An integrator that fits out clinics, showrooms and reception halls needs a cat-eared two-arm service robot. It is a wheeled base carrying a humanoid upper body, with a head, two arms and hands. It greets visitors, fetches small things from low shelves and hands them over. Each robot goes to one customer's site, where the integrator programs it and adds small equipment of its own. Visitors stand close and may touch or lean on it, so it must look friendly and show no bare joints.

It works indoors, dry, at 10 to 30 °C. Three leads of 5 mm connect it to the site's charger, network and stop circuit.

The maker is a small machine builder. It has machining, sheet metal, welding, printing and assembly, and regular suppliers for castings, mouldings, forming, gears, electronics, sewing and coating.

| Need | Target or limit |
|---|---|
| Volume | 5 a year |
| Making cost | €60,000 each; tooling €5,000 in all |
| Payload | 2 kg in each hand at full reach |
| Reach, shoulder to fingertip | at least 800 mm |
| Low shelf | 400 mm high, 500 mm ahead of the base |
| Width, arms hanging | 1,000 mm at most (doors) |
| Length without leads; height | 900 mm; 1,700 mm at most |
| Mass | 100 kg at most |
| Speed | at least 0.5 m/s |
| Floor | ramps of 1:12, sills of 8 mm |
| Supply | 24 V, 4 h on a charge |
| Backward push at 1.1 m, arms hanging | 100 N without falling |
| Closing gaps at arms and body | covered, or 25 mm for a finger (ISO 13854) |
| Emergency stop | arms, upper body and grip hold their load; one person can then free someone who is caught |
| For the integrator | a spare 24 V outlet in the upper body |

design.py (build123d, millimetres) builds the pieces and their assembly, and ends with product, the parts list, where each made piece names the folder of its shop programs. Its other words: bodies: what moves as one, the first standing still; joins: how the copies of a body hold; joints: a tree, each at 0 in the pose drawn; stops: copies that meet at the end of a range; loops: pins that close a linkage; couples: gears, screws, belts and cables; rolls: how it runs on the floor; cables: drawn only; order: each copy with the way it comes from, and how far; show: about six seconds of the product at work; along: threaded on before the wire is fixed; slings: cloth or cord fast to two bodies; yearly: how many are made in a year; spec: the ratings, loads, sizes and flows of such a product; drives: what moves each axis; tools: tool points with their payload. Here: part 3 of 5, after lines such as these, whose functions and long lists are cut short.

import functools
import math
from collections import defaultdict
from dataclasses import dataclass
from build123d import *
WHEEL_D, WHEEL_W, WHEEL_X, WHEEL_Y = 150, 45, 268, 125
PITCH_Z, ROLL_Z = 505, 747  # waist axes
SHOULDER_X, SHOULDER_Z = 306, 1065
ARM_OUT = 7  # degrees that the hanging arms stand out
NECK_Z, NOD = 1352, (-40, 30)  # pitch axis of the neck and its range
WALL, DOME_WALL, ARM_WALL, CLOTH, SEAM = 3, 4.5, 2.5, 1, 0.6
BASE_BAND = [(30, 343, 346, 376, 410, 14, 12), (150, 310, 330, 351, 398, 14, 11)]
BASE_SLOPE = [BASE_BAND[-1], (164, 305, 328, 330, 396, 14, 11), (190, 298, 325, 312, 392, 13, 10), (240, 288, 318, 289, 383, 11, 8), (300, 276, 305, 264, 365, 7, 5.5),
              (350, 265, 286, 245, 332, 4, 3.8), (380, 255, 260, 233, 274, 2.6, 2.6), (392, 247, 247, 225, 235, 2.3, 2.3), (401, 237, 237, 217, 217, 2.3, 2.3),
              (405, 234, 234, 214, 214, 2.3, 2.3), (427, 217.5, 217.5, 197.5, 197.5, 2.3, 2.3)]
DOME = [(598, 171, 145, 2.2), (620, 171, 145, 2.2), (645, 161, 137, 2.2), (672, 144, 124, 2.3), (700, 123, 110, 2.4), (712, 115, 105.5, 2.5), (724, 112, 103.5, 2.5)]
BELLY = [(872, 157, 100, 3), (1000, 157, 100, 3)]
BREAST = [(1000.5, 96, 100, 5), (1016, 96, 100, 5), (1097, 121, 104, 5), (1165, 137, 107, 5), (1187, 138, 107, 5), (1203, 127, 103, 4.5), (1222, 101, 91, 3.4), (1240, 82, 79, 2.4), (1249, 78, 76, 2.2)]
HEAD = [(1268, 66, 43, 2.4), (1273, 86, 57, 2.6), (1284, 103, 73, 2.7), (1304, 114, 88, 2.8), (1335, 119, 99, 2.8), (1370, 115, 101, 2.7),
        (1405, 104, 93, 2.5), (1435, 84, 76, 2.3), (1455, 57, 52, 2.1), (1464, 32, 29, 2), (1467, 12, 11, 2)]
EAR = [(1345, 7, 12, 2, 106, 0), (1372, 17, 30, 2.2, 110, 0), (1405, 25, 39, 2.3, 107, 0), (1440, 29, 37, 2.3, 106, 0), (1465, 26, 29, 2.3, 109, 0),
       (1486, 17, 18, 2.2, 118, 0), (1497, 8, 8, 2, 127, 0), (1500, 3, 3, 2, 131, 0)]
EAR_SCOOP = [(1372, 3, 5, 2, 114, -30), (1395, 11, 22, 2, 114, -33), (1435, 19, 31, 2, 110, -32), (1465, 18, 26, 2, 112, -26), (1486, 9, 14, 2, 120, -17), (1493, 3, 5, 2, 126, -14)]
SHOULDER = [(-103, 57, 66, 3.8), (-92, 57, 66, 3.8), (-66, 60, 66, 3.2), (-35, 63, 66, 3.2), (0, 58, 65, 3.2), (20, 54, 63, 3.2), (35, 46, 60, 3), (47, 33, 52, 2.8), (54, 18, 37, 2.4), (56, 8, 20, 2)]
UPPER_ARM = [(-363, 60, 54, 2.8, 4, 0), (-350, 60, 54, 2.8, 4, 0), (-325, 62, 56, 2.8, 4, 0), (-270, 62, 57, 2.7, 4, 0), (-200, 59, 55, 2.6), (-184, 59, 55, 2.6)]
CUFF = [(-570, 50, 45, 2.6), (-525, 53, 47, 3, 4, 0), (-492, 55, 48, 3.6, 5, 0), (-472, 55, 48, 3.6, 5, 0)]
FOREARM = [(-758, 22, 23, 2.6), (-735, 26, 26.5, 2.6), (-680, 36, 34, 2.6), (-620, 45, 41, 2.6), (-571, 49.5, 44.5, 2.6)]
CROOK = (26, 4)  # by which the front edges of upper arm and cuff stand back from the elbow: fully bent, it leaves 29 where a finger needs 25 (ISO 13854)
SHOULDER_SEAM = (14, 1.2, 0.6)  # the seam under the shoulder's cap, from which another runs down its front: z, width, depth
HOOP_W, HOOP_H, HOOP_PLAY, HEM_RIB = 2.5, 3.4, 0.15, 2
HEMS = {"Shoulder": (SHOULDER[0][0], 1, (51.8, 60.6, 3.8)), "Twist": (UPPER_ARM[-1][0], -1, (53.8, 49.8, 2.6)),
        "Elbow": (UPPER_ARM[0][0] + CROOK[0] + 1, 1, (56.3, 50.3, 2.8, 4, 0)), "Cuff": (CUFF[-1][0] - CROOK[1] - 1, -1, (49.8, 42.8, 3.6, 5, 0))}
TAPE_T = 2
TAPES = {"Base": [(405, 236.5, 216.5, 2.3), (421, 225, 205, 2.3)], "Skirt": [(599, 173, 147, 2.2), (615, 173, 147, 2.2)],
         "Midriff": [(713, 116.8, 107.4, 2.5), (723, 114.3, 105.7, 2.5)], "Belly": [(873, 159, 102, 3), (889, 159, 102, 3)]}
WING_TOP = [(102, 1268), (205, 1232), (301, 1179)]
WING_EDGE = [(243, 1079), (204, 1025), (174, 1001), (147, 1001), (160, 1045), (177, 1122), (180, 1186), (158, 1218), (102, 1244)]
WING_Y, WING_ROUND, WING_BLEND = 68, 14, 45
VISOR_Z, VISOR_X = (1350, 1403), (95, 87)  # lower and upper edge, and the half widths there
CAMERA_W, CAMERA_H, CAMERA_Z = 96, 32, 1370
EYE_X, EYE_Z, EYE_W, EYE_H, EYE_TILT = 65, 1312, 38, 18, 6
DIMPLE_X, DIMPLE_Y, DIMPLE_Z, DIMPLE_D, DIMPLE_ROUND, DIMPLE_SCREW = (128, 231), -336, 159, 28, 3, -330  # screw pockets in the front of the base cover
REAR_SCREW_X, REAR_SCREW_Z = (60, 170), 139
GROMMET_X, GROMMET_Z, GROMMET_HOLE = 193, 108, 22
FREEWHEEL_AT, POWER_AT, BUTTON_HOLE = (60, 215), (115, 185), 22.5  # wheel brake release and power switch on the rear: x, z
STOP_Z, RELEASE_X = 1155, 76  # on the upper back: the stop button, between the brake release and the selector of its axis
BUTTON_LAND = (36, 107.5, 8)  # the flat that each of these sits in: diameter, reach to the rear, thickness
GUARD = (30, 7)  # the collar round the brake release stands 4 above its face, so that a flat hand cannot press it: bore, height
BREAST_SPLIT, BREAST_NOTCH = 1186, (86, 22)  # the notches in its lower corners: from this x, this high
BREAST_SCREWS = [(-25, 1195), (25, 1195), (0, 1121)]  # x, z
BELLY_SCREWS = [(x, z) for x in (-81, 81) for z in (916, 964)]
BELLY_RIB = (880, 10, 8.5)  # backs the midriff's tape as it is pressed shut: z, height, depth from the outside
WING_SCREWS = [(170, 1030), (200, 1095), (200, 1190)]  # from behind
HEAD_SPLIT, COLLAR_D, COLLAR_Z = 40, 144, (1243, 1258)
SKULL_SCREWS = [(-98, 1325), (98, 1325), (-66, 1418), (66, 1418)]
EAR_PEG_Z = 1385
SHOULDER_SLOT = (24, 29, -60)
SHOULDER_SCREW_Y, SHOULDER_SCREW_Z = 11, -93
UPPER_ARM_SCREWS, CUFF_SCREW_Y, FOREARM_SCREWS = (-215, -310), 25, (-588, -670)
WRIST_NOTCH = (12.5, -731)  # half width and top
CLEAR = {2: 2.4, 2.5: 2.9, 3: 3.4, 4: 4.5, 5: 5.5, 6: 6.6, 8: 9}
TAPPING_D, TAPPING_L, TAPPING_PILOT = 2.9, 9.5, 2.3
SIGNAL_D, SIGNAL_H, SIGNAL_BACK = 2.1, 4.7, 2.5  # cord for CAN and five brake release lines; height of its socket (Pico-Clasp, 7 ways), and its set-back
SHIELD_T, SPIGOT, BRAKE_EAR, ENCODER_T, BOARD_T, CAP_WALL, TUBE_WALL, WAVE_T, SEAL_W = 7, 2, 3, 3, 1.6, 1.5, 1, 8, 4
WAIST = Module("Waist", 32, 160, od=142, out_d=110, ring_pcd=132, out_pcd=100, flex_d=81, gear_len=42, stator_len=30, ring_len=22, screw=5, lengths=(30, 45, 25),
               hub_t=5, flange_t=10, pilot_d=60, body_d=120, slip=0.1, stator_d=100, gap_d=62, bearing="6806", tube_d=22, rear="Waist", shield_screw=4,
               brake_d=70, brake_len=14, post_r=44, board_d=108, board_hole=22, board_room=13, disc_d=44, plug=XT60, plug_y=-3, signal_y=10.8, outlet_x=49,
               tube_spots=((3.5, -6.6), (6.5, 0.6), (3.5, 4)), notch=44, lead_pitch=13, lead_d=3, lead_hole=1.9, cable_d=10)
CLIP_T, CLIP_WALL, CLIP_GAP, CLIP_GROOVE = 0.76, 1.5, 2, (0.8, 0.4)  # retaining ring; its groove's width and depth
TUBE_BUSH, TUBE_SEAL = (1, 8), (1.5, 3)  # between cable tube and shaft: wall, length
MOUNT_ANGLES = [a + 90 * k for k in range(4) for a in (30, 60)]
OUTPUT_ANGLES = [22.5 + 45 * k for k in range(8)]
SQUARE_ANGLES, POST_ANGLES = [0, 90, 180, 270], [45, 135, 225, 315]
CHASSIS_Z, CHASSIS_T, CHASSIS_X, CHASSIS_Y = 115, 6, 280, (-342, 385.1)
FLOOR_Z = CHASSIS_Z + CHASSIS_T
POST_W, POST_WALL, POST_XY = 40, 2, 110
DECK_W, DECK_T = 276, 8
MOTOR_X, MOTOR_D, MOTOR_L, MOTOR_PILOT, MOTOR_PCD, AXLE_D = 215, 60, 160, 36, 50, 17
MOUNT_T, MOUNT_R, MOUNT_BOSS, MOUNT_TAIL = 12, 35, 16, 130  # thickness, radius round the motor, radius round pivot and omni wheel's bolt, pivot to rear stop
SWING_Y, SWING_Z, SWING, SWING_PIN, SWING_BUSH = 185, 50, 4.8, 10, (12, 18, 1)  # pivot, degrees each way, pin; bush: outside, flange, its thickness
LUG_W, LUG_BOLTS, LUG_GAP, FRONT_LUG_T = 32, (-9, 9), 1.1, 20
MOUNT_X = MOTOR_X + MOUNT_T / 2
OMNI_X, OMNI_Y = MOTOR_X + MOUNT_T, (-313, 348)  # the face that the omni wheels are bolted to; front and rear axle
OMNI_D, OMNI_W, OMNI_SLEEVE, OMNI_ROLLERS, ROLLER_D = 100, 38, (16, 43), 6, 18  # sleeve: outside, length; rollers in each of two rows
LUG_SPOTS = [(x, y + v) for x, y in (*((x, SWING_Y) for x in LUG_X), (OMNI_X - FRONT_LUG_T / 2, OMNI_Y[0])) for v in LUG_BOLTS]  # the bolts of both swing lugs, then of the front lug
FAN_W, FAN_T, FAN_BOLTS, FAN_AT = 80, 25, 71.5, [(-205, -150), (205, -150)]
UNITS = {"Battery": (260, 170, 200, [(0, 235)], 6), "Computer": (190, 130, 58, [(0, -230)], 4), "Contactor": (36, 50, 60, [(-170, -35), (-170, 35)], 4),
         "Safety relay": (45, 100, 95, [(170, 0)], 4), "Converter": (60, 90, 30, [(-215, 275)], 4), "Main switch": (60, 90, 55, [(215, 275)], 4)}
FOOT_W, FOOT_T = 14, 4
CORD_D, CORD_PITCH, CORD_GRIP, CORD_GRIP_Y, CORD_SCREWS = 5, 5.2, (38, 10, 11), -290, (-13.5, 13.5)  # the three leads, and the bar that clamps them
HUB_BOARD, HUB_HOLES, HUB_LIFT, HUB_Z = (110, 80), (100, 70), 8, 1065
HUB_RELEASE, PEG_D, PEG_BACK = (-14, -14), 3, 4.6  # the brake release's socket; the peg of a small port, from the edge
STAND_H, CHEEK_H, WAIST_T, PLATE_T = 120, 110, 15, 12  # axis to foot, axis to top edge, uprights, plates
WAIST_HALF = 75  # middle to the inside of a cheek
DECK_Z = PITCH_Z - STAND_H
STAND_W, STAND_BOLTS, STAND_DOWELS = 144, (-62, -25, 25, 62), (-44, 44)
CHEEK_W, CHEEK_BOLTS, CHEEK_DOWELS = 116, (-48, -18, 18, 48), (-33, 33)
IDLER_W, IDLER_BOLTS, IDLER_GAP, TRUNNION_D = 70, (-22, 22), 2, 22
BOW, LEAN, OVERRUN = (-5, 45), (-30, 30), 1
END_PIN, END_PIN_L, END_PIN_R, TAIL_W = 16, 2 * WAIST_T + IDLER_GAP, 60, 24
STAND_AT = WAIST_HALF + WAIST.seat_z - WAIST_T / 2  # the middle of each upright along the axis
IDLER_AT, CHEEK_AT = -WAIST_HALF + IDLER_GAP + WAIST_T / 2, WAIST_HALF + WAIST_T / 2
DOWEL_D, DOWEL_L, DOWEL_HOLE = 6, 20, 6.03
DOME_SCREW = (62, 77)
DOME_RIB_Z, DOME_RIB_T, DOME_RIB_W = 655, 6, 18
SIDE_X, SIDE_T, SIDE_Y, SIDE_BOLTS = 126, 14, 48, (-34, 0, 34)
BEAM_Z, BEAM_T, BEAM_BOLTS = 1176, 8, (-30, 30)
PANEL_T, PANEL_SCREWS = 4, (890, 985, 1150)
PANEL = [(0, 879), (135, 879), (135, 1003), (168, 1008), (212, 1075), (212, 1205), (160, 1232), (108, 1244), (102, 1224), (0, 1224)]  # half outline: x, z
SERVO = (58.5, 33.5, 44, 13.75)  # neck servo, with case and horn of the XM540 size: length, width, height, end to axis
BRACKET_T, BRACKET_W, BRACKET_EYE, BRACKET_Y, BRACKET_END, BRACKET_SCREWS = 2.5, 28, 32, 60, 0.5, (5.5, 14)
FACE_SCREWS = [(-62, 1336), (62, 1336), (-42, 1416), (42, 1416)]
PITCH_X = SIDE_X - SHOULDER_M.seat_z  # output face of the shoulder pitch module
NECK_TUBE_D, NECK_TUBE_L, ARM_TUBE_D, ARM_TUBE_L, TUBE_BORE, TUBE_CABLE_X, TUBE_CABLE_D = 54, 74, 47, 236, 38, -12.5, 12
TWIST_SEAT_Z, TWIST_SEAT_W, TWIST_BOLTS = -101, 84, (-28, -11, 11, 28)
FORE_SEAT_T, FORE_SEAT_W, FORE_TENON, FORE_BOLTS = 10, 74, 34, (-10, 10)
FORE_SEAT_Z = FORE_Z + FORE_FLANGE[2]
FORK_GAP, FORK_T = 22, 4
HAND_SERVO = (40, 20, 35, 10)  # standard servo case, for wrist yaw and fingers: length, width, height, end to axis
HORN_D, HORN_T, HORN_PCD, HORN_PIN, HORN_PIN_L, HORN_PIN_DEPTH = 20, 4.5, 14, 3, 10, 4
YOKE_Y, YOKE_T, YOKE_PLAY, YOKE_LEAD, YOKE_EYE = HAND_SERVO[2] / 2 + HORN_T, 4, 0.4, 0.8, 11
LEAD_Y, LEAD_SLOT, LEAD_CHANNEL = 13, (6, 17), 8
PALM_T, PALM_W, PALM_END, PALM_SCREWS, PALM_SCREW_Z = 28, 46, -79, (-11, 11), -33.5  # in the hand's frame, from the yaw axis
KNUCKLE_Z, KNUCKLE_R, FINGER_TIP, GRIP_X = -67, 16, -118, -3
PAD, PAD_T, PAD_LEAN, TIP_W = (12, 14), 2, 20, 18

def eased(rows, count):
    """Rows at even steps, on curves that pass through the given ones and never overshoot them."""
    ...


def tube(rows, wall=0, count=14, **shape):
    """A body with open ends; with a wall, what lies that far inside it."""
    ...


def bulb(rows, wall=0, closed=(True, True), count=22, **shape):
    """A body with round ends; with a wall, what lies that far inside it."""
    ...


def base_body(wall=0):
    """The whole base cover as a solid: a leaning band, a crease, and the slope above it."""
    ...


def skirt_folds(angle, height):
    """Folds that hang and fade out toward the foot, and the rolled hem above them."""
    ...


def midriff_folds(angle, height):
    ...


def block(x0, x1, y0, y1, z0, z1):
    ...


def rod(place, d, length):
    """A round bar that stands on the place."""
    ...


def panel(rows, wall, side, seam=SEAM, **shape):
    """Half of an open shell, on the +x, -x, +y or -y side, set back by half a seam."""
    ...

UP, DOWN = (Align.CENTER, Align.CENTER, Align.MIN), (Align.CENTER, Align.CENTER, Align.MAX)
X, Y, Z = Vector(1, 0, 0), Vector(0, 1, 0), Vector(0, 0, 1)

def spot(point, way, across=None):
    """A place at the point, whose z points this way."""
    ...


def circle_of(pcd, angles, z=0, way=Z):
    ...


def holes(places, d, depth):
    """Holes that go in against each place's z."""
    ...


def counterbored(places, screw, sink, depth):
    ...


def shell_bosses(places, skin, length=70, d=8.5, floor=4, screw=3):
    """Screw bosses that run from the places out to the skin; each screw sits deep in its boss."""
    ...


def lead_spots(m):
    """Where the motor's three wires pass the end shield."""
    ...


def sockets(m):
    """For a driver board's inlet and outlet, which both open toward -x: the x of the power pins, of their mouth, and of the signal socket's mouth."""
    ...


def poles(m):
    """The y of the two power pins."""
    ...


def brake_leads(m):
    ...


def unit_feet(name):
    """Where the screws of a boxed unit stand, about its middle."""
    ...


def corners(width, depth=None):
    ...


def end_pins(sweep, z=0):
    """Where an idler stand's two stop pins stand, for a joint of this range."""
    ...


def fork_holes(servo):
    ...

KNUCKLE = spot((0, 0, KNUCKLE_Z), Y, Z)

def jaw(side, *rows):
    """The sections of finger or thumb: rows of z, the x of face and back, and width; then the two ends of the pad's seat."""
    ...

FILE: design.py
def make_palm(side):
    """Half of the palm, which clamps both servos; the inner half carries the thumb. The origin is on the yaw axis."""
    (length, width, height, end), r, play = HAND_SERVO, 16.5, 0.4
    with BuildPart() as palm:
        with BuildSketch():
            RectangleRounded(PALM_T, PALM_W, 7)
        extrude(amount=-PALM_END, both=True)
        with BuildSketch(Plane.XZ):
            Circle(r)
            Rectangle(2 * r, -KNUCKLE_Z, align=(Align.CENTER, Align.MAX))
            Rectangle(r, -PALM_END, align=(Align.MAX, Align.MAX))
            with Locations((0, KNUCKLE_Z)):
                Circle(KNUCKLE_R)
        extrude(amount=PALM_W, both=True, mode=Mode.INTERSECT)
        for s in (-1, 1):
            with Locations((0, s * (YOKE_Y + 9.4), -16)):
                Box(40, 20, 40, align=UP, mode=Mode.SUBTRACT)
            with Locations((0, s * (YOKE_Y + 9.4), KNUCKLE_Z + YOKE_EYE + 1)):
                Box(40, 20, 40, align=DOWN, mode=Mode.SUBTRACT)
        with Locations((0, 0, end - length / 2), (0, 0, KNUCKLE_Z - end + length / 2)):
            Box(width, height + play, length + play, mode=Mode.SUBTRACT)
        holes([spot((0, PALM_W, z), Y) for z in (0, KNUCKLE_Z)], HORN_D + 1, 2 * PALM_W)
        with Locations((0, -LEAD_Y, end - 1), (0, LEAD_Y, end - 1)):
            Box(PALM_T, LEAD_CHANNEL, r, align=UP, mode=Mode.SUBTRACT)
        holes([Pos(0, 0, PALM_SCREW_Z + 5)], 6, 10)
        split(bisect_by=Plane.YZ.offset(side * SEAM / 2), keep=Keep.TOP if side > 0 else Keep.BOTTOM)
        if side > 0:
            counterbored([spot((PALM_T / 2, y, PALM_SCREW_Z), X) for y in PALM_SCREWS], 3, PALM_T / 2 - 3, PALM_T / 2)
        else:
            holes([spot((0, y, PALM_SCREW_Z), X) for y in PALM_SCREWS], TAPPING_PILOT, 9)
            loft(jaw(-1, (PALM_END + 1, -5, -PALM_T / 2, 30), (-92, -8.5, -15.5, 28)), ruled=True)
    return palm.part


def make_fingers():
    """Three fingers in one piece, on the finger servo's horn and idler; shut against the thumb as drawn."""
    face, root, middle = 0, KNUCKLE_Z - KNUCKLE_R - 0.8, YOKE_PLAY / 2
    inner = YOKE_Y + middle
    with BuildPart() as fingers:
        with BuildSketch(Plane.XZ.offset(-middle)):
            with Locations((0, KNUCKLE_Z)):
                Circle(YOKE_EYE)
            Polygon((-9, KNUCKLE_Z), (face, root), (face, root - 4), (9, root - 4), (9, KNUCKLE_Z), align=None)
        extrude(amount=inner + YOKE_T, both=True)
        with BuildSketch(Plane.XY.offset(root)), Locations((0, middle)):  # the fork's gap, which flares where the horn goes in
            Rectangle(3 * YOKE_EYE, 2 * inner)
            flare = [(-YOKE_EYE, -inner - YOKE_LEAD), (3 * YOKE_LEAD - YOKE_EYE, -inner)]
            Polygon(*flare, *[(x, -y) for x, y in flare[::-1]], align=None)
        extrude(amount=40, mode=Mode.SUBTRACT)
        loft(jaw(1, (root - 4, face, 9, 2 * (YOKE_Y + YOKE_T)), (-96, 2.5, 9.5, 38)), ruled=True)
        with Locations(*[(face + 3, y, root - 8) for y in (-5.5, 5.5)]):
            Box(20, 1.2, 40, align=(Align.MIN, Align.CENTER, Align.MAX), mode=Mode.SUBTRACT)
        fork_holes(KNUCKLE)
    return fingers.part


def make_pad():
    with BuildPart() as pad:
        with BuildSketch():
            RectangleRounded(*PAD, 3)
        extrude(amount=PAD_T)
    return pad.part


# ---------------------------------------------------------------- covers of the base and waist
def base_spot(x, z, side):
    """The place on the base cover's outside at this x and z, in front (-1) or behind (1); its z points out."""
    rows = eased(BASE_BAND if z < BASE_BAND[-1][0] else BASE_SLOPE, 200)
    a, b = next((a, b) for a, b in zip(rows, rows[1:]) if b[0] > z)
    column = 4 if side > 0 else 3
    slope = (b[column] - a[column]) / (b[0] - a[0])
    return spot((x, side * (a[column] + slope * (z - a[0])), z), Vector(0, side, -slope).normalized())


def dimples(wall=0):
    """The cones that press the screw pockets into the +x half of the cover."""
    r = DIMPLE_D / 2 + 0.8 * wall
    cone = Solid.make_cone(r, r + 10, 45)
    cone = cone.fillet(DIMPLE_ROUND + wall, cone.edges().filter_by(GeomType.CIRCLE).sort_by(Axis.Z)[:1])
    return [Pos(x, DIMPLE_Y, DIMPLE_Z - wall) * Rot(0, 0, -90) * cone for x in DIMPLE_X]


def cover_spots(side):
    """Where the screws of one half of the cover bear: two in the pockets, two at the rear."""
    return [*(Pos(side * x, DIMPLE_SCREW, DIMPLE_Z) for x in DIMPLE_X), *(base_spot(side * x, REAR_SCREW_Z, 1) for x in REAR_SCREW_X)]


@functools.cache
def base_inside():
    return base_body(WALL).cut(*dimples(WALL))


@functools.cache
def base_half():
    keep = block(SEAM / 2, 400, -450, 450, BASE_BAND[0][0] + 1, BASE_SLOPE[-1][0] - 4)
    with BuildPart() as cover:
        add(base_body() & keep)
        add(dimples(), mode=Mode.SUBTRACT)
        add(base_inside(), mode=Mode.SUBTRACT)
        holes([p * Pos(0, 0, 1) for p in cover_spots(1)], CLEAR[5], WALL + 2)
    return cover.part


def make_base_cover_left():
    half = base_half()
    with BuildPart() as cover:
        add(half)
        holes([base_spot(GROMMET_X, GROMMET_Z, -1) * Pos(0, 0, 2)], GROMMET_HOLE, WALL + 4)
        holes([base_spot(*at, 1) * Pos(0, 0, 2) for at in (FREEWHEEL_AT, POWER_AT)], BUTTON_HOLE, WALL + 4)
    return cover.part


def make_base_cover_right():
    half = base_half()
    with BuildPart() as cover:
        add(mirror(half, Plane.YZ, mode=Mode.PRIVATE))
    return cover.part


SKIRT_SHAPE, MIDRIFF_SHAPE = dict(count=31, points=66, folds=skirt_folds), dict(count=28, points=24, folds=midriff_folds)
SLEEVE_SHAPE = dict(count=24, points=24)


def make_cloth(rows, side, shape):
    """One of the two panels of a sleeve."""
    with BuildPart() as cloth:
        add(panel(rows, CLOTH, side, seam=0.1, **shape))
    return cloth.part


def make_tape(name, side="+x"):
    """Its hook side is stuck to a half shell, and its loop side sewn into the hem."""
    with BuildPart() as tape:
        add(panel(TAPES[name], TAPE_T, side, seam=4, count=2))
    return tape.part


def hem_oval(name, grow, start, end):
    """The section of an arm's sleeve at a hem, grown by so much, between two depths in its shell."""
    z, way, (half, depth, *rest) = HEMS[name]
    return tube(sorted((z + way * deep, half + grow, depth + grow, *rest) for deep in (start, end)), count=2, points=24, start=45)


def make_hoop(name):
    with BuildPart() as hoop:
        add(hem_oval(name, HOOP_W, HEM_RIB, HEM_RIB + HOOP_H))
        add(hem_oval(name, 0, 0, 2 * HEM_RIB + HOOP_H), mode=Mode.SUBTRACT)
    return hoop.part


def hem_groove(name, skin):
    """The two ribs inside a half shell between which a hoop lies."""
    z, way, _ = HEMS[name]
    for start in (0.1, HEM_RIB + HOOP_H + 2 * HOOP_PLAY):
        end = HEM_RIB if start < HEM_RIB else start + HEM_RIB
        add((block(-80, 80, -80, 80, *sorted((z + way * start, z + way * end))) & skin) - hem_oval(name, HOOP_PLAY, start - 1, end + 1))


def make_dome():
    """Half of the dome between the sleeves, with a rib round its inside; two tabs hold it on the hip plate."""
    top = PITCH_Z + CHEEK_H + PLATE_T
    x, y = DOME_SCREW
    with BuildPart() as dome:
        add(panel(DOME, DOME_WALL, "+x", count=24, points=24))
        skin = tube(DOME, WALL / 2, count=24, points=24, start=180)
        add((block(SEAM, 200, -200, 200, DOME_RIB_Z, DOME_RIB_Z + DOME_RIB_T) & skin) - tube(DOME, DOME_RIB_W, count=24, points=24, start=180))
        for y0, y1 in ((y - 7, 200), (-200, 7 - y)):
            add(block(x - 9, x + 9, y0, y1, top, top + 6) & skin)
        holes([Pos(x, s * y, top + 6) for s in (-1, 1)], CLEAR[4], 6)
    return dome.part


# ---------------------------------------------------------------- covers of the chest
def panel_spots(points, side=-1):
    return [spot((x, side * (SIDE_Y + PANEL_T), z), side * Y) for x, z in points]


def make_belly():
    """Front or back of the lower chest. It is parted from the breast to fit the printer"""
    top, clear, (z, high, deep) = BELLY[-1][0], SIDE_Y + PANEL_T + 0.5, BELLY_RIB
    with BuildPart() as belly:
        add(panel(BELLY, WALL, "-y", count=2))
        skin = tube(BELLY, WALL / 2, count=2)
        add((block(-200, 200, -200, -clear, top - WALL, top) & skin) - block(-75, 75, -90, 0, top - 9, top + 9))
        add((block(-200, 200, -200, -clear, z, z + high) & skin) - tube(BELLY, deep, count=2))
        shell_bosses(panel_spots(BELLY_SCREWS), skin, screw=4)
    return belly.part


@functools.cache
def upper_chest():
    """Front or back of the upper chest; it lies on the chest panel, and the two meet round the neck."""
    shape, clear = dict(count=18, points=40), SIDE_Y + PANEL_T + 0.5
    with BuildPart() as cover:
        add(panel(BREAST, WALL, "-y", **shape))
        add(block(-200, 200, -clear, 0, 0, PANEL[-1][1] + 1), mode=Mode.SUBTRACT)
        shell_bosses(panel_spots(BREAST_SCREWS), tube(BREAST, WALL / 2, **shape), screw=4)
        x, high = BREAST_NOTCH
        with BuildSketch(Plane.XZ), Locations(*[(s * (x + 25), BREAST[0][0] + high / 2 - 1) for s in (-1, 1)]):
            SlotOverall(50, high + 2)
        extrude(amount=120, mode=Mode.SUBTRACT)
    return cover.part


def make_breast(keep=Keep.BOTTOM):
    """The upper chest is printed in two, and glued along the edge where it turns toward the neck"""
    cover = upper_chest()
    with BuildPart() as breast:
        add(cover)
        split(bisect_by=Plane.XY.offset(BREAST_SPLIT), keep=keep)
    return breast.part


def make_breast_top():
    return make_breast(Keep.TOP)


def back_buttons(side=1):
    """The places of stop button, brake release and axis selector; their z points out of the back."""
    return [spot((side * x, side * BUTTON_LAND[1], STOP_Z), side * Y) for x in (0, -RELEASE_X, RELEASE_X)]


def make_back():
    """The breast's twin, with a flat land for each button and a guard round the brake release. It is drawn as the breast stands"""
    breast, (d, _, thickness) = make_breast(), BUTTON_LAND
    with BuildPart() as back:
        add(breast)
        with Locations(*back_buttons(-1)):
            Cylinder(d / 2, thickness, align=DOWN)
        with Locations(back_buttons(-1)[1]):
            Cylinder(d / 2, GUARD[1], align=UP)
            Cylinder(GUARD[0] / 2, GUARD[1], align=UP, mode=Mode.SUBTRACT)
        holes(back_buttons(-1), BUTTON_HOLE, thickness)
    return back.part


def wing_outline(lower, edge, blends=()):
    top = [(x, 0, z - lower) for x, z in WING_TOP]
    face = Face(Wire([Edge.make_three_point_arc(*top), *Wire.make_polygon([top[-1], *[(x, 0, z) for x, z in edge], top[0]], close=False).edges()]))
    return face.fillet_2d(WING_BLEND, face.vertices().filter_by(lambda v: (round(v.X), round(v.Z)) in blends)) if blends else face


@functools.cache
def make_wing_left():
    """A hood over the shoulder, open below and toward the chest, and screwed to the back panel. Its inner edges turn in toward the panels."""
    tip, outline = WING_TOP[-1], wing_outline(0, WING_EDGE, WING_EDGE[4:-1])
    rim = outline - Pos(WALL, 0, 2) * outline
    with BuildPart() as hollow:
        extrude(wing_outline(WALL + 0.3, [(tip[0], 900), (WING_TOP[0][0], 900)]), WING_Y - WALL, both=True)
        fillet(hollow.edges().filter_by(GeomType.CIRCLE), WING_ROUND - WALL)
        with BuildSketch(Plane.XZ):  # leaves the end wall under the tip
            Polygon((tip[0] + 8, tip[1] + 20), (tip[0] - 23, tip[1] - 31), (tip[0] + 20, tip[1] - 31), align=None)
        extrude(amount=WING_Y, both=True, mode=Mode.SUBTRACT)
        for s in (-1, 1):
            extrude(Pos(0, s * (SIDE_Y + PANEL_T + 1), 0) * rim, WING_Y, dir=s * Y, mode=Mode.SUBTRACT)
    with BuildPart() as wing:
        extrude(outline, WING_Y, both=True)
        fillet(wing.edges().filter_by(GeomType.CIRCLE).group_by(SortBy.RADIUS)[-1], WING_ROUND)
        add(hollow.part, mode=Mode.SUBTRACT)
        shell_bosses(panel_spots(WING_SCREWS, 1), block(0, 400, 0, WING_Y - 1, 900, 1300), length=20, screw=4)
    return wing.part


def make_wing_right():
    left = make_wing_left()
    with BuildPart() as wing:
        add(mirror(left, Plane.YZ, mode=Mode.PRIVATE))
    return wing.part


# ---------------------------------------------------------------- covers of the head
@functools.cache
def head_body(wall=0):
    return bulb(HEAD, wall, count=18, points=24, start=75)


def visor_prism(grow):
    (low, high), (wide, narrow) = VISOR_Z, VISOR_X
    outline = [(wide + grow, low - grow), (narrow + grow, high + grow), (-narrow - grow, high + grow), (-wide - grow, low - grow)]
    face = Face(Wire.make_polygon([(x, -20, z) for x, z in outline]))
    return Solid.extrude(face.fillet_2d(4, face.vertices()), -100 * Y)


def eye_prism(side, grow):
    slot = Face(Wire.make_rect(EYE_W + 2 * grow, EYE_H + 2 * grow))
    slot = slot.fillet_2d(EYE_H / 2 + grow - 1, slot.vertices())
    return Solid.extrude(spot((side * EYE_X, -40, EYE_Z), -Y, X) * Rot(0, 0, side * EYE_TILT) * slot, -80 * Y)


def neck_slot():
    """The room that the neck's column and cable sweep as the head nods."""
    edge = lambda angle, offset, reach: (-18, reach * math.sin(math.radians(angle)) + offset * math.cos(math.radians(angle)),
                                         NECK_Z - reach * math.cos(math.radians(angle)) + offset * math.sin(math.radians(angle)))
    outline = [edge(-NOD[1], -18, 50), edge(-NOD[1], -18, 130), edge(0, 0, 170), edge(-NOD[0], 30, 130), edge(-NOD[0], 30, 50)]
    return Solid.extrude(Face(Wire.make_polygon(outline)), 36 * X)


def skull_lugs(y0, y1):
    """Lugs at the head's seam: a boss for each screw, webbed to the wall."""
    for x, z in SKULL_SCREWS:
        web = block(min(x, 2 * x), max(x, 2 * x), y0, y1, z - 1.5, z + 1.5)
        add(rod(spot((x, y0, z), Y), 9, y1 - y0).fuse(web) & head_body(ARM_WALL / 2))


def ear_peg(side, d):
    return rod(spot((side * 95, 10, EAR_PEG_Z), side * X), d, 25)


def make_face_shell():
    plate = -BRACKET_Y - BRACKET_T
    with BuildPart() as face:
        add((head_body() & block(-150, 150, -150, HEAD_SPLIT, 1200, 1500)) - head_body(ARM_WALL))
        add([visor_prism(0), eye_prism(-1, 0), eye_prism(1, 0), neck_slot(), ear_peg(-1, 8.5), ear_peg(1, 8.5)], mode=Mode.SUBTRACT)
        for x, z in FACE_SCREWS:
            add(rod(spot((x, plate, z), -Y), 7, 50) & head_body(ARM_WALL / 2))
        skull_lugs(HEAD_SPLIT - 12, HEAD_SPLIT)
        holes([spot((x, plate, z), Y) for x, z in FACE_SCREWS], TAPPING_PILOT, 10)
        holes([spot((x, HEAD_SPLIT, z), Y) for x, z in SKULL_SCREWS], TAPPING_PILOT, 12)
    return face.part


def make_skull():
    with BuildPart() as skull:
        add((head_body() & block(-150, 150, HEAD_SPLIT, 150, 1200, 1500)) - head_body(ARM_WALL))
        add(neck_slot(), mode=Mode.SUBTRACT)
        shell_bosses([spot((x, HEAD_SPLIT, z), Y) for x, z in SKULL_SCREWS], head_body(ARM_WALL / 2), floor=3)
    return skull.part


def inlay(prism, *at):
    """A piece that fills a window of the face from inside, with a rim that is glued behind it."""
    add(head_body(-0.5) & prism(*at, -0.3))
    add(head_body(ARM_WALL + 0.1) & prism(*at, 3))
    add(head_body(ARM_WALL + 1.8), mode=Mode.SUBTRACT)


def make_visor():
    with BuildPart() as visor:
        inlay(visor_prism)
        with BuildSketch(Plane.XZ), Locations((0, CAMERA_Z)):
            RectangleRounded(CAMERA_W, CAMERA_H, 5)
        extrude(amount=120, mode=Mode.SUBTRACT)
    return visor.part


def make_eye(side):
    """A lens of tinted clear resin, with a camera behind it."""
    with BuildPart() as eye:
        inlay(eye_prism, side)
    return eye.part


@functools.cache
def make_ear_left():
    with BuildPart() as ear:
        add(bulb(EAR, count=14, points=12, start=170))
        add(bulb(EAR_SCOOP, count=9, points=8, start=270) - head_body(-2), mode=Mode.SUBTRACT)
        add(head_body(-0.1), mode=Mode.SUBTRACT)
        add(ear_peg(1, 8) - head_body(ARM_WALL + 2))
    return ear.part


def make_ear_right():
    left = make_ear_left()
    with BuildPart() as ear:
        add(mirror(left, Plane.YZ, mode=Mode.PRIVATE))
    return ear.part


# ---------------------------------------------------------------- covers of an arm, in the arm's frame
def shoulder_spots(side):
    return [spot((s * TWIST_SEAT_W / 2, side * SHOULDER_SCREW_Y, SHOULDER_SCREW_Z), s * X) for s in (-1, 1)]


@functools.cache
def make_shoulder_shell_a():
    """Front of the left shoulder, and back of the right one."""
    body = functools.partial(bulb, SHOULDER, closed=(False, True), count=16, points=24)
    (reach, half, low), (cap, width, depth), front = SHOULDER_SLOT, SHOULDER_SEAM, block(-100, 100, -100, -SEAM / 2, -200, 100)
    seams = block(-100, 100, -100, 0, cap - width, cap) + block(-width / 2, width / 2, -100, -ARM_WALL, SHOULDER[0][0] + 1, cap)
    with BuildPart() as shell:
        add((body() & front) - body(ARM_WALL))
        add([block(-100, reach, -half, half, low, 100), seams - body(depth)], mode=Mode.SUBTRACT)
        hem_groove("Shoulder", body(ARM_WALL / 2) & front)
        shell_bosses(shoulder_spots(-1), body(ARM_WALL / 2), length=30)
    return shell.part


def make_shoulder_shell_b():
    front = make_shoulder_shell_a()
    with BuildPart() as shell:
        add(mirror(front, Plane.XZ, mode=Mode.PRIVATE))
    return shell.part


def upper_arm_spots(side):
    return [spot((side * ARM_TUBE_D / 2, 0, z), side * X) for z in UPPER_ARM_SCREWS]


def cuff_spots(side):
    return [spot((side * FORE_SEAT_W / 2, y, FORE_SEAT_Z + FORE_SEAT_T / 2), side * X) for y in (-CUFF_SCREW_Y, CUFF_SCREW_Y)]


def forearm_spots(side):
    return [spot((side * (FORK_GAP / 2 + FORK_T), 0, z), side * X) for z in FOREARM_SCREWS]


def arm_shell(rows, side, places, count, hems=()):
    """The outer (1) or inner (-1) half of an arm's cover, with its bosses and the grooves for its sleeves."""
    skin = tube(rows, ARM_WALL / 2, count=count, points=24, start=90 + 90 * side)
    add(panel(rows, ARM_WALL, "+x" if side > 0 else "-x", count=count, points=24))
    for name in hems:
        hem_groove(name, skin & block(*sorted((side * SEAM / 2, side * 80)), -80, 80, rows[0][0] - 1, rows[-1][0] + 1))
    shell_bosses(places, skin)


def crook(row, back):
    """Cuts a shell's rim back in a sweep from its sides to its front, and alike to its back, as the right arm wears it turned round."""
    z, _, depth, *_ = row
    front, rear = (-depth, z + back), (depth, z + back)
    with BuildSketch(Plane.YZ) as cut:
        with BuildLine():
            Spline(front, (0, z - 0.1 * back), rear, tangents=((1, 0), (1, 0)))
            Polyline(rear, (80, z + back), (80, z - back), (-80, z - back), (-80, z + back), front)
        make_face()
    extrude(cut.sketch, 80, both=True, mode=Mode.SUBTRACT)


def bead(rows, count):
    """The bead on the lower edge of an outer shell."""
    z, half, depth, *rest = rows[0]
    rim = [(z + dz, half + out, depth - 4, *rest) for dz, out in ((0.5, 2), (4, 5), (8, 5), (13, 0))]
    add((tube(rim, count=6, points=24, start=180) & block(20, 80, -60, 60, z - 30, z + 70)) - tube(rows, ARM_WALL / 2, count=count, points=24, start=180))


def make_upper_arm_shell(side):
    with BuildPart() as shell:
        arm_shell(UPPER_ARM, side, upper_arm_spots(side), 24, ("Twist", "Elbow"))
        if side > 0:
            bead(UPPER_ARM, 24)
        crook(UPPER_ARM[0], CROOK[0])
    return shell.part

def make_cuff(side):
    with BuildPart() as cuff:
        arm_shell(CUFF, side, cuff_spots(side), 12, ("Cuff",))
        if side > 0:
            bead(CUFF, 12)
        crook(CUFF[-1], -CROOK[1])
    return cuff.part


def make_forearm_shell():
    half, top = WRIST_NOTCH
    with BuildPart() as shell:
        arm_shell(FOREARM, 1, forearm_spots(1), 8)
        with BuildSketch(Plane.XZ), Locations((0, top - 25)):
            RectangleRounded(2 * half, 50, 4)
        extrude(amount=40, both=True, mode=Mode.SUBTRACT)
    return shell.part


# ---------------------------------------------------------------- where each copy stands, and in which order it goes in
PLACES, BODIES = defaultdict(list), defaultdict(list)
JOINS, JOINTS, STOPS, COUPLES, LOOPS, DRIVES, SLINGS, TOOLS, CABLES, WHEELS = ([] for _ in range(10))
ARM = Pos(SHOULDER_X, 0, SHOULDER_Z) * Rot(0, -ARM_OUT, 0)
SIDES = {1: "left", -1: "right"}


def up_of(place):
    return Plane(place).z_dir


def point(place, x=0, y=0, z=0):
    return (place * Pos(x, y, z)).position


def numbers(vector):
    return [round(v, 4) for v in vector]


def sided(side, place):
    """The place on the robot's left as it is, or its mirror image on the right, for a piece that is symmetric about its own XZ plane."""
    plane = Plane(place)
    flip = lambda v: Vector(side * v.X, v.Y, v.Z)
    return spot(flip(plane.origin), flip(plane.z_dir), flip(plane.x_dir))


def put(name, place, body):
    PLACES[name].append(place)
    BODIES[body].append(f"{name}-{len(PLACES[name])}")
    return BODIES[body][-1]


def step(copies, way, travel=60):
    return {"put": copies if isinstance(copies, list) else [copies], "from": numbers(way), "travel": travel}


def fit(name, place, body, way=None, travel=60):
    return step(put(name, place, body), up_of(place) if way is None else way, travel)


def screws(name, places, body):
    """Screws in metal go in with medium threadlocker."""
    return step([put(name, place, body) for place in places], up_of(places[0]), 50)


def group(name, steps, way, travel):
    return [{"group": name, "steps": steps}, step("@" + name, way, travel)]


def last(name):
    return f"{name}-{len(PLACES[name])}"


def join(a, b, how):
    JOINS.append([last(a), last(b), how])


def hinge(name, on, moves, place, sweep=None, sense=1):
    JOINTS.append({"name": name, "type": "hinge", "on": on, "moves": moves, "at": numbers(place.position), "axis": numbers(up_of(place) * sense), **({"range": list(sweep)} if sweep else {})})


def drive(joint, fixed, moving, rated, peak, speed, brake=False):
    DRIVES.append({"joint": joint, "by": [last(fixed), last(moving)], "rated": rated, "peak": peak, "speed": speed, "brake": brake})


def cable(d, colour, *runs, radius=None):
    """A cable along runs of (body, corners), with each corner rounded to three diameters, or to the radius."""
    spots = [(body, Vector(p)) for body, *points in runs for p in points]
    ways = [(b - a).normalized() for (_, a), (_, b) in zip(spots, spots[1:])]
    through = [[spots[0][0], numbers(spots[0][1]), numbers(ways[0])]]
    for (body, corner), before, after in zip(spots[1:], ways, ways[1:]):
        back = (radius or 3.03 * d) * math.tan(math.radians(before.get_angle(after)) / 2)
        for at, way in ((corner - before * back, before), (corner + after * back, after)):
            if (at - Vector(through[-1][1])).length > 1:
                through.append([body, numbers(at), numbers(way)])
    if (spots[-1][1] - Vector(through[-1][1])).length > 1:
        through.append([spots[-1][0], numbers(spots[-1][1]), numbers(ways[-1])])
    CABLES.append({"d": d, "finish": f"{colour} rubber", "through": through})


def abreast(offsets, across, *runs):
    """The corners of cores that run side by side along one way. Each starts at its offset, the first of which counts across."""
    spots = [(body, Vector(p)) for body, *points in runs for p in points]
    ways = [(b - a).normalized() for (_, a), (_, b) in zip(spots, spots[1:])]
    u, cores = ways[0].cross(across).cross(ways[0]).normalized(), []
    for a, b in offsets:
        offset, core = u * a + ways[0].cross(u) * b, []
        for (body, corner), before, after in zip(spots, [ways[0], *ways], [*ways, ways[-1]]):
            mitre = offset - before * (offset.dot(before + after) / before.dot(before + after))
            offset = mitre - after * mitre.dot(after)
            core.append((body, corner + mitre))
        cores.append(core)
    return cores


BUNDLE = [(-1.15, -0.65), (1.15, -0.65), (0, 1.35)]  # two power cores and the signal cord
TRUNK = [(1.4, -3.4), (3.7, -0.8), (3.4, 2.2), (-0.1, 2.9), (-2.6, -1.3)]  # the same three, the USB cable and the buttons' cable


def harness(plug, start, middle, end=((), (), ())):
    """Two power cores and the signal cord, from their plugs along the middle to their next plugs."""
    for d, *stretches in zip((plug.core_d, plug.core_d, SIGNAL_D), start, middle, end):
        cable(d, "black", *(run for stretch in stretches for run in stretch))


def inlet(m, place, body, reach=None):
    """For each core, the last corner and the mouth of its socket on a driver board. Between them lie the plug and a bend."""
    _, mouth, signal = sockets(m)[0]
    knee = mouth - (reach or m.plug.length + 3 + 3.1 * m.plug.core_d)
    ends = [*((mouth, y, m.cable_z) for y in poles(m)), (signal, m.signal_y, m.top_z - SIGNAL_H / 2)]
    return [[(body, point(place, knee, y, z), point(place, x, y, z))] for x, y, z in ends]


def outlet(m, place, body):
    """For each core, the way from its socket on a driver board, past its plug, to the cable tube."""
    _, mouth, signal = sockets(m)[1]
    ends = [*((mouth, y, m.cable_z) for y in poles(m)), (signal, m.signal_y, m.top_z - SIGNAL_H / 2)]
    return [[(body, point(place, x, y, z), *[point(place, u + abs(y - v), y, z)] * (abs(y - v) > 1), point(place, u, v, z))] for (x, y, z), (u, v) in zip(ends, m.tube_spots)]


def through_arm(m, place, body, *runs):
    """The three cores from a module's output face along these runs."""
    return abreast(BUNDLE, Plane(place).x_dir, (body, place.position), *runs)


def module(m, joint, place, out, on, moves, sweep, sense, ratings):
    """Builds one joint module aside; its outlet's cores are plugged in and threaded before the cap goes on.
    place holds its housing and out its output; returns the steps that set it into its seat."""
    at, way, rotor, rear = (lambda z: place * Pos(0, 0, z)), up_of(place), f"{joint} rotor", m.rear
    inner, outer = f"Bearing {m.bearing} inner ring", f"Bearing {m.bearing} outer ring"
    housing, shaft, shield = f"{m.name} housing", f"{m.name} shaft", f"{rear} end shield"
    steps = [fit(housing, place, on), fit(f"{m.name} stator", at(m.stator_z), on, -way), fit(f"Shaft seal {m.journal}", at(m.seal_z), on, way, 20),
             fit(f"{rear} wave washer", at(m.bearing_z), on, -way, 70)]
    join(f"{m.name} stator", housing, "glue")
    join(f"Shaft seal {m.journal}", housing, "press")
    spindle = [fit(shaft, place, rotor), fit(f"{m.name} rotor", at(m.stator_z + 3 - m.stator_len), rotor, way, 80)]
    join(f"{m.name} rotor", shaft, "glue")
    for name, z, end in ((f"{rear} tube seal", m.wave_z - TUBE_SEAL[1], way), (f"{rear} tube bush", m.tail_z, -way)):
        spindle.append(fit(name, at(z), rotor, end, 20))
        join(name, shaft, "press")

    def bearing(z, end):
        """Only the inner ring is pressed."""
        rings = step([put(inner, at(z), rotor), put(outer, at(z), on)], end, 50)
        join(inner, shaft, "press")
        return rings

    steps += group(f"{joint} spindle", [*spindle, bearing(m.bearing_z - m.bearing_w, way)], -way, 110)
    steps += [fit(shield, at(m.end_z), on, -way), screws(f"Screw M{m.shield_screw}x16", [place * p for p in circle_of(2 * m.shield_r, SQUARE_ANGLES, m.brake_z, -Z)], on),
              bearing(m.brake_z, -way), fit(f"{rear} retaining ring", at(m.brake_z - CLIP_T), rotor, -way, 30)]
    steps += [step([put(f"{m.name} reducer ring", place, on), put(f"{m.name} reducer output", out, moves), put(f"{m.name} wave generator", at(m.wave_z), rotor)], way),
              screws(f"Screw M{m.screw}x{m.lengths[0]}", [place * p for p in circle_of(m.ring_pcd, SQUARE_ANGLES, m.ring_z)], on),
              step([put(f"{rear} brake", at(m.brake_z), on), put(f"{rear} brake disc", at(m.brake_z), rotor)], -way, 40),
              screws(f"Standoff M3x{m.post_len}", [place * p for p in circle_of(2 * m.post_r, POST_ANGLES, m.brake_z - BRAKE_EAR, -Z)], on),
              fit(f"{rear} motor encoder", at(m.encoder_z), rotor, -way, 30)]
    join(f"{m.name} wave generator", shaft, "glue")
    join(f"{rear} motor encoder", shaft, "glue")
    steps += group(f"{joint} hub", [fit(f"{m.name} hub", out, moves), fit(f"{m.name} cable tube", out, moves, -way, 20)], way, 130)
    steps += [fit(f"{rear} output encoder", at(m.encoder_z - ENCODER_T), moves, -way, 30), fit(f"{rear} driver board", at(m.board_z) * Rot(180, 0, 0), on),
              fit(f"{rear} cap", at(m.top_z), on, -way),
              screws("Screw M3x10", [place * p for p in circle_of(2 * m.post_r, POST_ANGLES, m.top_z - 3, -Z)], on)]
    join(f"{m.name} cable tube", f"{m.name} hub", "glue")
    join(f"{rear} output encoder", f"{m.name} cable tube", "glue")
    hinge(joint, on, moves, place, sweep, sense)
    hinge(rotor, on, rotor, place, None, sense)
    COUPLES.append({"follows": rotor, "drive": joint, "ratio": m.ratio + 1, "between": [last(f"{m.name} wave generator"), last(f"{m.name} reducer output")], "unit": True})
    drive(joint, f"{m.name} stator", f"{m.name} rotor", *ratings, brake=True)
    for x, y in lead_spots(m):
        cable(m.lead_d, "orange", (on, point(place, x, y, m.stator_z - m.stator_len), point(place, x, y, m.brake_z - 3), point(place, x, m.lead_r, m.board_z)))
    for x, y in brake_leads(m):
        cable(1, "red", (on, point(place, x, y, m.brake_z - m.brake_len), point(place, x, y, m.board_z)))
    return [*group(f"{joint} module", steps, way, 140), screws(f"Screw M{m.screw}x{m.lengths[1]}", [place * p for p in circle_of(m.ring_pcd, MOUNT_ANGLES, m.ring_z)], on)]


def output_screws(m, out, grip, body):
    return screws(f"Screw M{m.screw}x{m.lengths[2]}", [out * p for p in circle_of(m.out_pcd, OUTPUT_ANGLES, grip)], body)


def hub_board(place, body):
    """A distribution board on four standoffs; the place lies on what carries it."""
    posts = [place * Pos(x, y, 0) for x, y in corners(*HUB_HOLES)]
    return [screws(f"Short standoff M3x{HUB_LIFT}", posts, body), fit("Distribution board", place * Pos(0, 0, HUB_LIFT), body),
            screws("Screw M3x6", [p * Pos(0, 0, HUB_LIFT + BOARD_T) for p in posts], body)]


def hub_plug(place, x, edge, reach=0, height=8):
    """On the axis of a socket of this height, so far beyond the board's edge."""
    return point(place, x, edge * (HUB_BOARD[1] / 2 + reach), HUB_LIFT + BOARD_T + height / 2)


def hub_cores(place, body, plug, at, edge, reach):
    """For each core, the mouth of its socket on a distribution board and its first corner."""
    ends = [(at[0] - plug.pitch / 2, plug.height, 0), (at[0] + plug.pitch / 2, plug.height, 0), (at[1], SIGNAL_H, -SIGNAL_BACK)]
    return [[(body, hub_plug(place, x, edge, back, height)), (body, hub_plug(place, x, edge, reach, height))] for x, height, back in ends]


def release_socket(place):
    return point(place, *HUB_RELEASE, HUB_LIFT + BOARD_T + SIGNAL_H)


BASE_HUB, CHEST_HUB = Pos(0, 0, FLOOR_Z), spot((0, SIDE_Y + PANEL_T, HUB_Z), Y, -X)
PITCH_AT, ROLL_AT = spot((WAIST_HALF, 0, PITCH_Z), X, Z), spot((0, WAIST_HALF, ROLL_Z), Y, Z)


def omni_wheel(name, side, y, on):
    """An omni wheel, bolted through its sleeve to the outer face of a lug or swing arm."""
    half = OMNI_SLEEVE[1] / 2
    axle = sided(side, spot((OMNI_X + half, y, OMNI_D / 2), X, Z))
    steps = [step([put("Omni sleeve", axle, on), put("Omni wheel", axle, name)], side * X), screws("Screw M8x55", [axle * Pos(0, 0, half)], on)]
    hinge(name, on, name, axle, None, side)
    WHEELS.append([name, last("Omni wheel")])
    return steps


def wheel_unit(side, hand):
    """The three wheels of one side: swing arm and front lug are built aside, and bolted under the chassis."""
    axle, wheel, swing = sided(side, spot((MOTOR_X, WHEEL_Y, WHEEL_D / 2), X, Z)), f"{hand} wheel", f"{hand} swing arm"
    hub, pivot = WHEEL_X - WHEEL_W / 2 - MOTOR_X, spot((side * MOUNT_X, SWING_Y, SWING_Z), X)
    unit = [fit("Motor mount", spot((side * MOUNT_X - MOUNT_T / 2, WHEEL_Y, WHEEL_D / 2), X, Y), swing), fit(f"Dowel {SWING_PIN}x40", pivot * Pos(0, 0, -20), swing),
            step([put("Wheel motor", axle, swing), put("Wheel axle", axle, wheel)], -side * X, 90),
            screws("Button screw M5x20", [axle * p for p in circle_of(MOTOR_PCD, POST_ANGLES, MOUNT_T)], swing)]
    join(f"Dowel {SWING_PIN}x40", "Motor mount", "press")
    for s in (-1, 1):
        face = spot((side * MOUNT_X + s * (MOUNT_T / 2 + LUG_GAP), SWING_Y, SWING_Z), -s * X, Z)
        unit += group(f"{hand} {'outer' if s == side else 'inner'} lug", [fit("Swing lug", face, "base"), fit("Swing bush", face, "base", travel=20)], s * X, 30)
        join("Swing bush", "Swing lug", "press")
    unit += [fit("Wheel", axle * Pos(0, 0, hub), wheel), fit("Axle washer", axle * Pos(0, 0, hub + WHEEL_W), wheel), screws("Screw M6x16", [axle * Pos(0, 0, hub + WHEEL_W + 2)], wheel)]
    hinge(swing, "base", swing, pivot, (-SWING, SWING))  # the floor sets its angle
    STOPS.extend({"joint": swing, "at": end, "between": [last("Motor mount"), "Chassis-1"]} for end in (-SWING, SWING))
    hinge(wheel, swing, wheel, axle, None, side)
    drive(wheel, "Wheel motor", "Wheel axle", 12, 30, 460, brake=True)
    WHEELS.append([wheel, last("Wheel")])
    unit += omni_wheel(f"{hand} rear wheel", side, OMNI_Y[1], swing)
    front = [fit("Front lug", sided(side, spot((OMNI_X, OMNI_Y[0], OMNI_D / 2), X, Z)), "base"), *omni_wheel(f"{hand} front wheel", side, OMNI_Y[0], "base")]
    heads = [Pos(side * x, y, FLOOR_Z) for x, y in LUG_SPOTS]
    return [*group(f"{wheel} unit", unit, -Z, 160), screws("Screw M6x16", heads[:4], "base"), *group(f"{hand} front unit", front, -Z, 60), screws("Screw M6x16", heads[4:], "base")]


def panel_button(name, place, thickness, body):
    return [fit(name, place * Pos(0, 0, 0.05), body), fit("Button nut", place * Pos(0, 0, -thickness - 6), body, -up_of(place))]


def tape(name, place, shell, body, way):
    strip = fit(f"{name} tape", place, body, way, 260)
    JOINS.append([last(f"{name} tape"), shell, "glue"])
    return strip


def base():
    steps = [fit("Chassis", Pos(0, 0, CHASSIS_Z), "base"), step([put("Post", Pos(x, y, FLOOR_Z), "base") for x, y in corners(2 * POST_XY)], Z), fit("Deck", Pos(0, 0, DECK_Z - DECK_T), "base")]
    JOINS.extend([f"Post-{k}", plate, "weld"] for k in (1, 2, 3, 4) for plate in ("Chassis-1", "Deck-1"))  # MAG fillet welds
    for side, hand in SIDES.items():
        steps += wheel_unit(side, hand)
    steps += [*hub_board(BASE_HUB, "base"), *waist()]
    for name, (*_, places, screw) in UNITS.items():
        for x, y in places:
            steps += [fit(name, Pos(x, y, FLOOR_Z), "base", travel=220), screws(f"Screw M{screw}x10", [Pos(x + u, y + v, FLOOR_Z + FOOT_T) for u, v in unit_feet(name)], "base")]
    for x, y in FAN_AT:
        steps += [fit("Fan", Pos(x, y, FLOOR_Z), "base"), screws("Screw M4x30", [Pos(x + u, y + v, FLOOR_Z + FAN_T) for u, v in corners(FAN_BOLTS)], "base")]
    steps.append(screws("Standoff M5x35", [Pos(side * x, DIMPLE_SCREW, FLOOR_Z) for side in SIDES for x in DIMPLE_X], "base"))
    grip = Pos(GROMMET_X, CORD_GRIP_Y, FLOOR_Z)
    steps += [fit("Cord grip", grip, "base"), screws("Screw M4x16", [grip * Pos(x, 0, CORD_GRIP[2]) for x in CORD_SCREWS], "base")]
    cover = [fit("Base cover left", Pos(), "base"), fit("Grommet", base_spot(GROMMET_X, GROMMET_Z, -1), "base")]
    for name, at in (("Wheel release", FREEWHEEL_AT), ("Power switch", POWER_AT)):
        cover += panel_button(name, base_spot(*at, 1), WALL + 0.25, "base")
    steps += group("left cover", cover, X, 400)
    join("Grommet", "Base cover left", "snap")
    steps += [fit("Base cover right", Pos(), "base", -X, 400), *(screws("Cover screw M5x10", cover_spots(1)[k:k + 2] + cover_spots(-1)[k:k + 2], "base") for k in (0, 2))]
    hip_top = PITCH_Z + CHEEK_H + PLATE_T
    steps += [fit("Dome", Rot(0, 0, turn), "hip", side * X, 200) for side, turn in ((1, 0), (-1, 180))]
    steps += [screws("Screw M4x16", [Pos(x, y, hip_top + 6) for x, y in corners(2 * DOME_SCREW[0], 2 * DOME_SCREW[1])], "hip")]
    # The skirt is sewn on the bench and drawn down over the dome. With its foot lifted off the tape, either base cover slides off.
    for (side, hand), dome in zip(SIDES.items(), ("Dome-1", "Dome-2")):
        turn = Rot(0, 0, 90 - 90 * side)
        steps += [tape("Base", turn, f"Base cover {hand}-1", "base", side * X), tape("Skirt", turn, dome, "hip", side * X), tape("Midriff", turn, dome, "hip", side * X)]
    steps += group("skirt", [fit("Skirt front", Pos(), "hip", -Y), fit("Skirt back", Pos(), "hip", Y)], Z, 500)
    join("Skirt front", "Skirt back", "sew")
    for name in ("Skirt front", "Skirt back"):
        JOINS.extend([last(name), f"{strip} tape-{k}", "sew"] for strip in ("Skirt", "Base") for k in (1, 2))
        SLINGS.append([last(name), "hip", "base"])
    return steps


def bolts(frame, x, across, z, body):
    """M8 bolts in a row, through a plate into the edge of an upright."""
    return screws("Screw M8x25" if body == "base" else "Screw M8x30", [frame * spot((x, y, z), X * math.copysign(1, x)) for y in across], body)


def dowels(frame, x, across, z, body, upright_name):
    way = X * math.copysign(1, x)
    pins = step([put(f"Dowel {DOWEL_D}x{DOWEL_L}", frame * spot((x, y, z), way) * Pos(0, 0, -DOWEL_L / 2), body) for y in across], up_of(frame * spot((0, 0, 0), way)), 30)
    JOINS.extend([pin, last(upright_name), "press"] for pin in pins["put"])
    return pins


def waist_joint(name, place, on, moves, sweep, stand):
    """The two uprights of a waist joint, each with its cheek; place is the output's, with x up."""
    way, down = up_of(place), Rot(0, 0, 180)
    driven = [fit("Waist stand", place * Pos(0, 0, WAIST.seat_z) * down, on), dowels(place, -STAND_H, STAND_DOWELS, STAND_AT - WAIST_HALF, on, "Waist stand"),
              *module(WAIST, name, place, place, on, moves, sweep, 1, (230, 330, 12)), fit("Waist cheek", place, moves),
              output_screws(WAIST, place, WAIST_T - 6, moves), dowels(place, CHEEK_H, CHEEK_DOWELS, WAIST_T / 2, moves, "Waist cheek")]
    idler = place * spot((0, 0, IDLER_GAP - 2 * WAIST_HALF), -Z, X)
    race = idler * Pos(0, 0, IDLER_GAP)
    pins = [put(f"Dowel {END_PIN}x{END_PIN_L}", idler * down * p, on) for p in end_pins(sweep, -WAIST_T)]
    idle = [fit(stand, idler * down, on), fit("Trunnion", idler, on), step(pins, -way, 40),
            *group(f"{name} idler cheek", [fit("Idler cheek", race, moves), step([put("Bearing 6005 inner ring", race, on), put("Bearing 6005 outer ring", race, moves)], way)], -way, 40)]
    join("Trunnion", stand, "press")
    JOINS.extend([pin, last(stand), "press"] for pin in pins)
    STOPS.extend({"joint": name, "at": end, "between": [last("Idler cheek"), pin]} for pin, end in zip(pins, (sweep[0] - OVERRUN, sweep[1] + OVERRUN)))
    join("Bearing 6005 inner ring", "Trunnion", "press")
    join("Bearing 6005 outer ring", "Idler cheek", "press")
    foot = -STAND_H - (DECK_T if on == "base" else PLATE_T)
    return [*group(f"{name} drive", driven, Z, 100), bolts(place, foot, STAND_BOLTS, STAND_AT - WAIST_HALF, on),
            *group(f"{name} idler", idle, -way, 100), bolts(place, foot, IDLER_BOLTS, IDLER_AT - WAIST_HALF, on)]


def cheek_bolts(place, body):
    top = CHEEK_H + PLATE_T
    return [bolts(place, top, CHEEK_BOLTS, WAIST_T / 2, body), bolts(place, top, IDLER_BOLTS, -CHEEK_AT - WAIST_HALF, body)]


def waist():
    steps = waist_joint("waist pitch", PITCH_AT, "base", "hip", BOW, "Idler stand")
    hip = [fit("Hip plate", Pos(0, 0, PITCH_Z + CHEEK_H), "hip"), *waist_joint("waist roll", ROLL_AT, "hip", "chest", LEAN, "Roll idler stand")]
    return [*steps, *group("hip", hip, Z, 100), *cheek_bolts(PITCH_AT, "hip")]


def pitch_place(side):
    return sided(side, spot((PITCH_X, 0, SHOULDER_Z), X, Z))


YAW_AT = spot((0, 0, BEAM_Z + BEAM_T + SERVO[2] / 2), Z, -Y)
NOD_AT = spot((0, 0, NECK_Z), X, -Z)
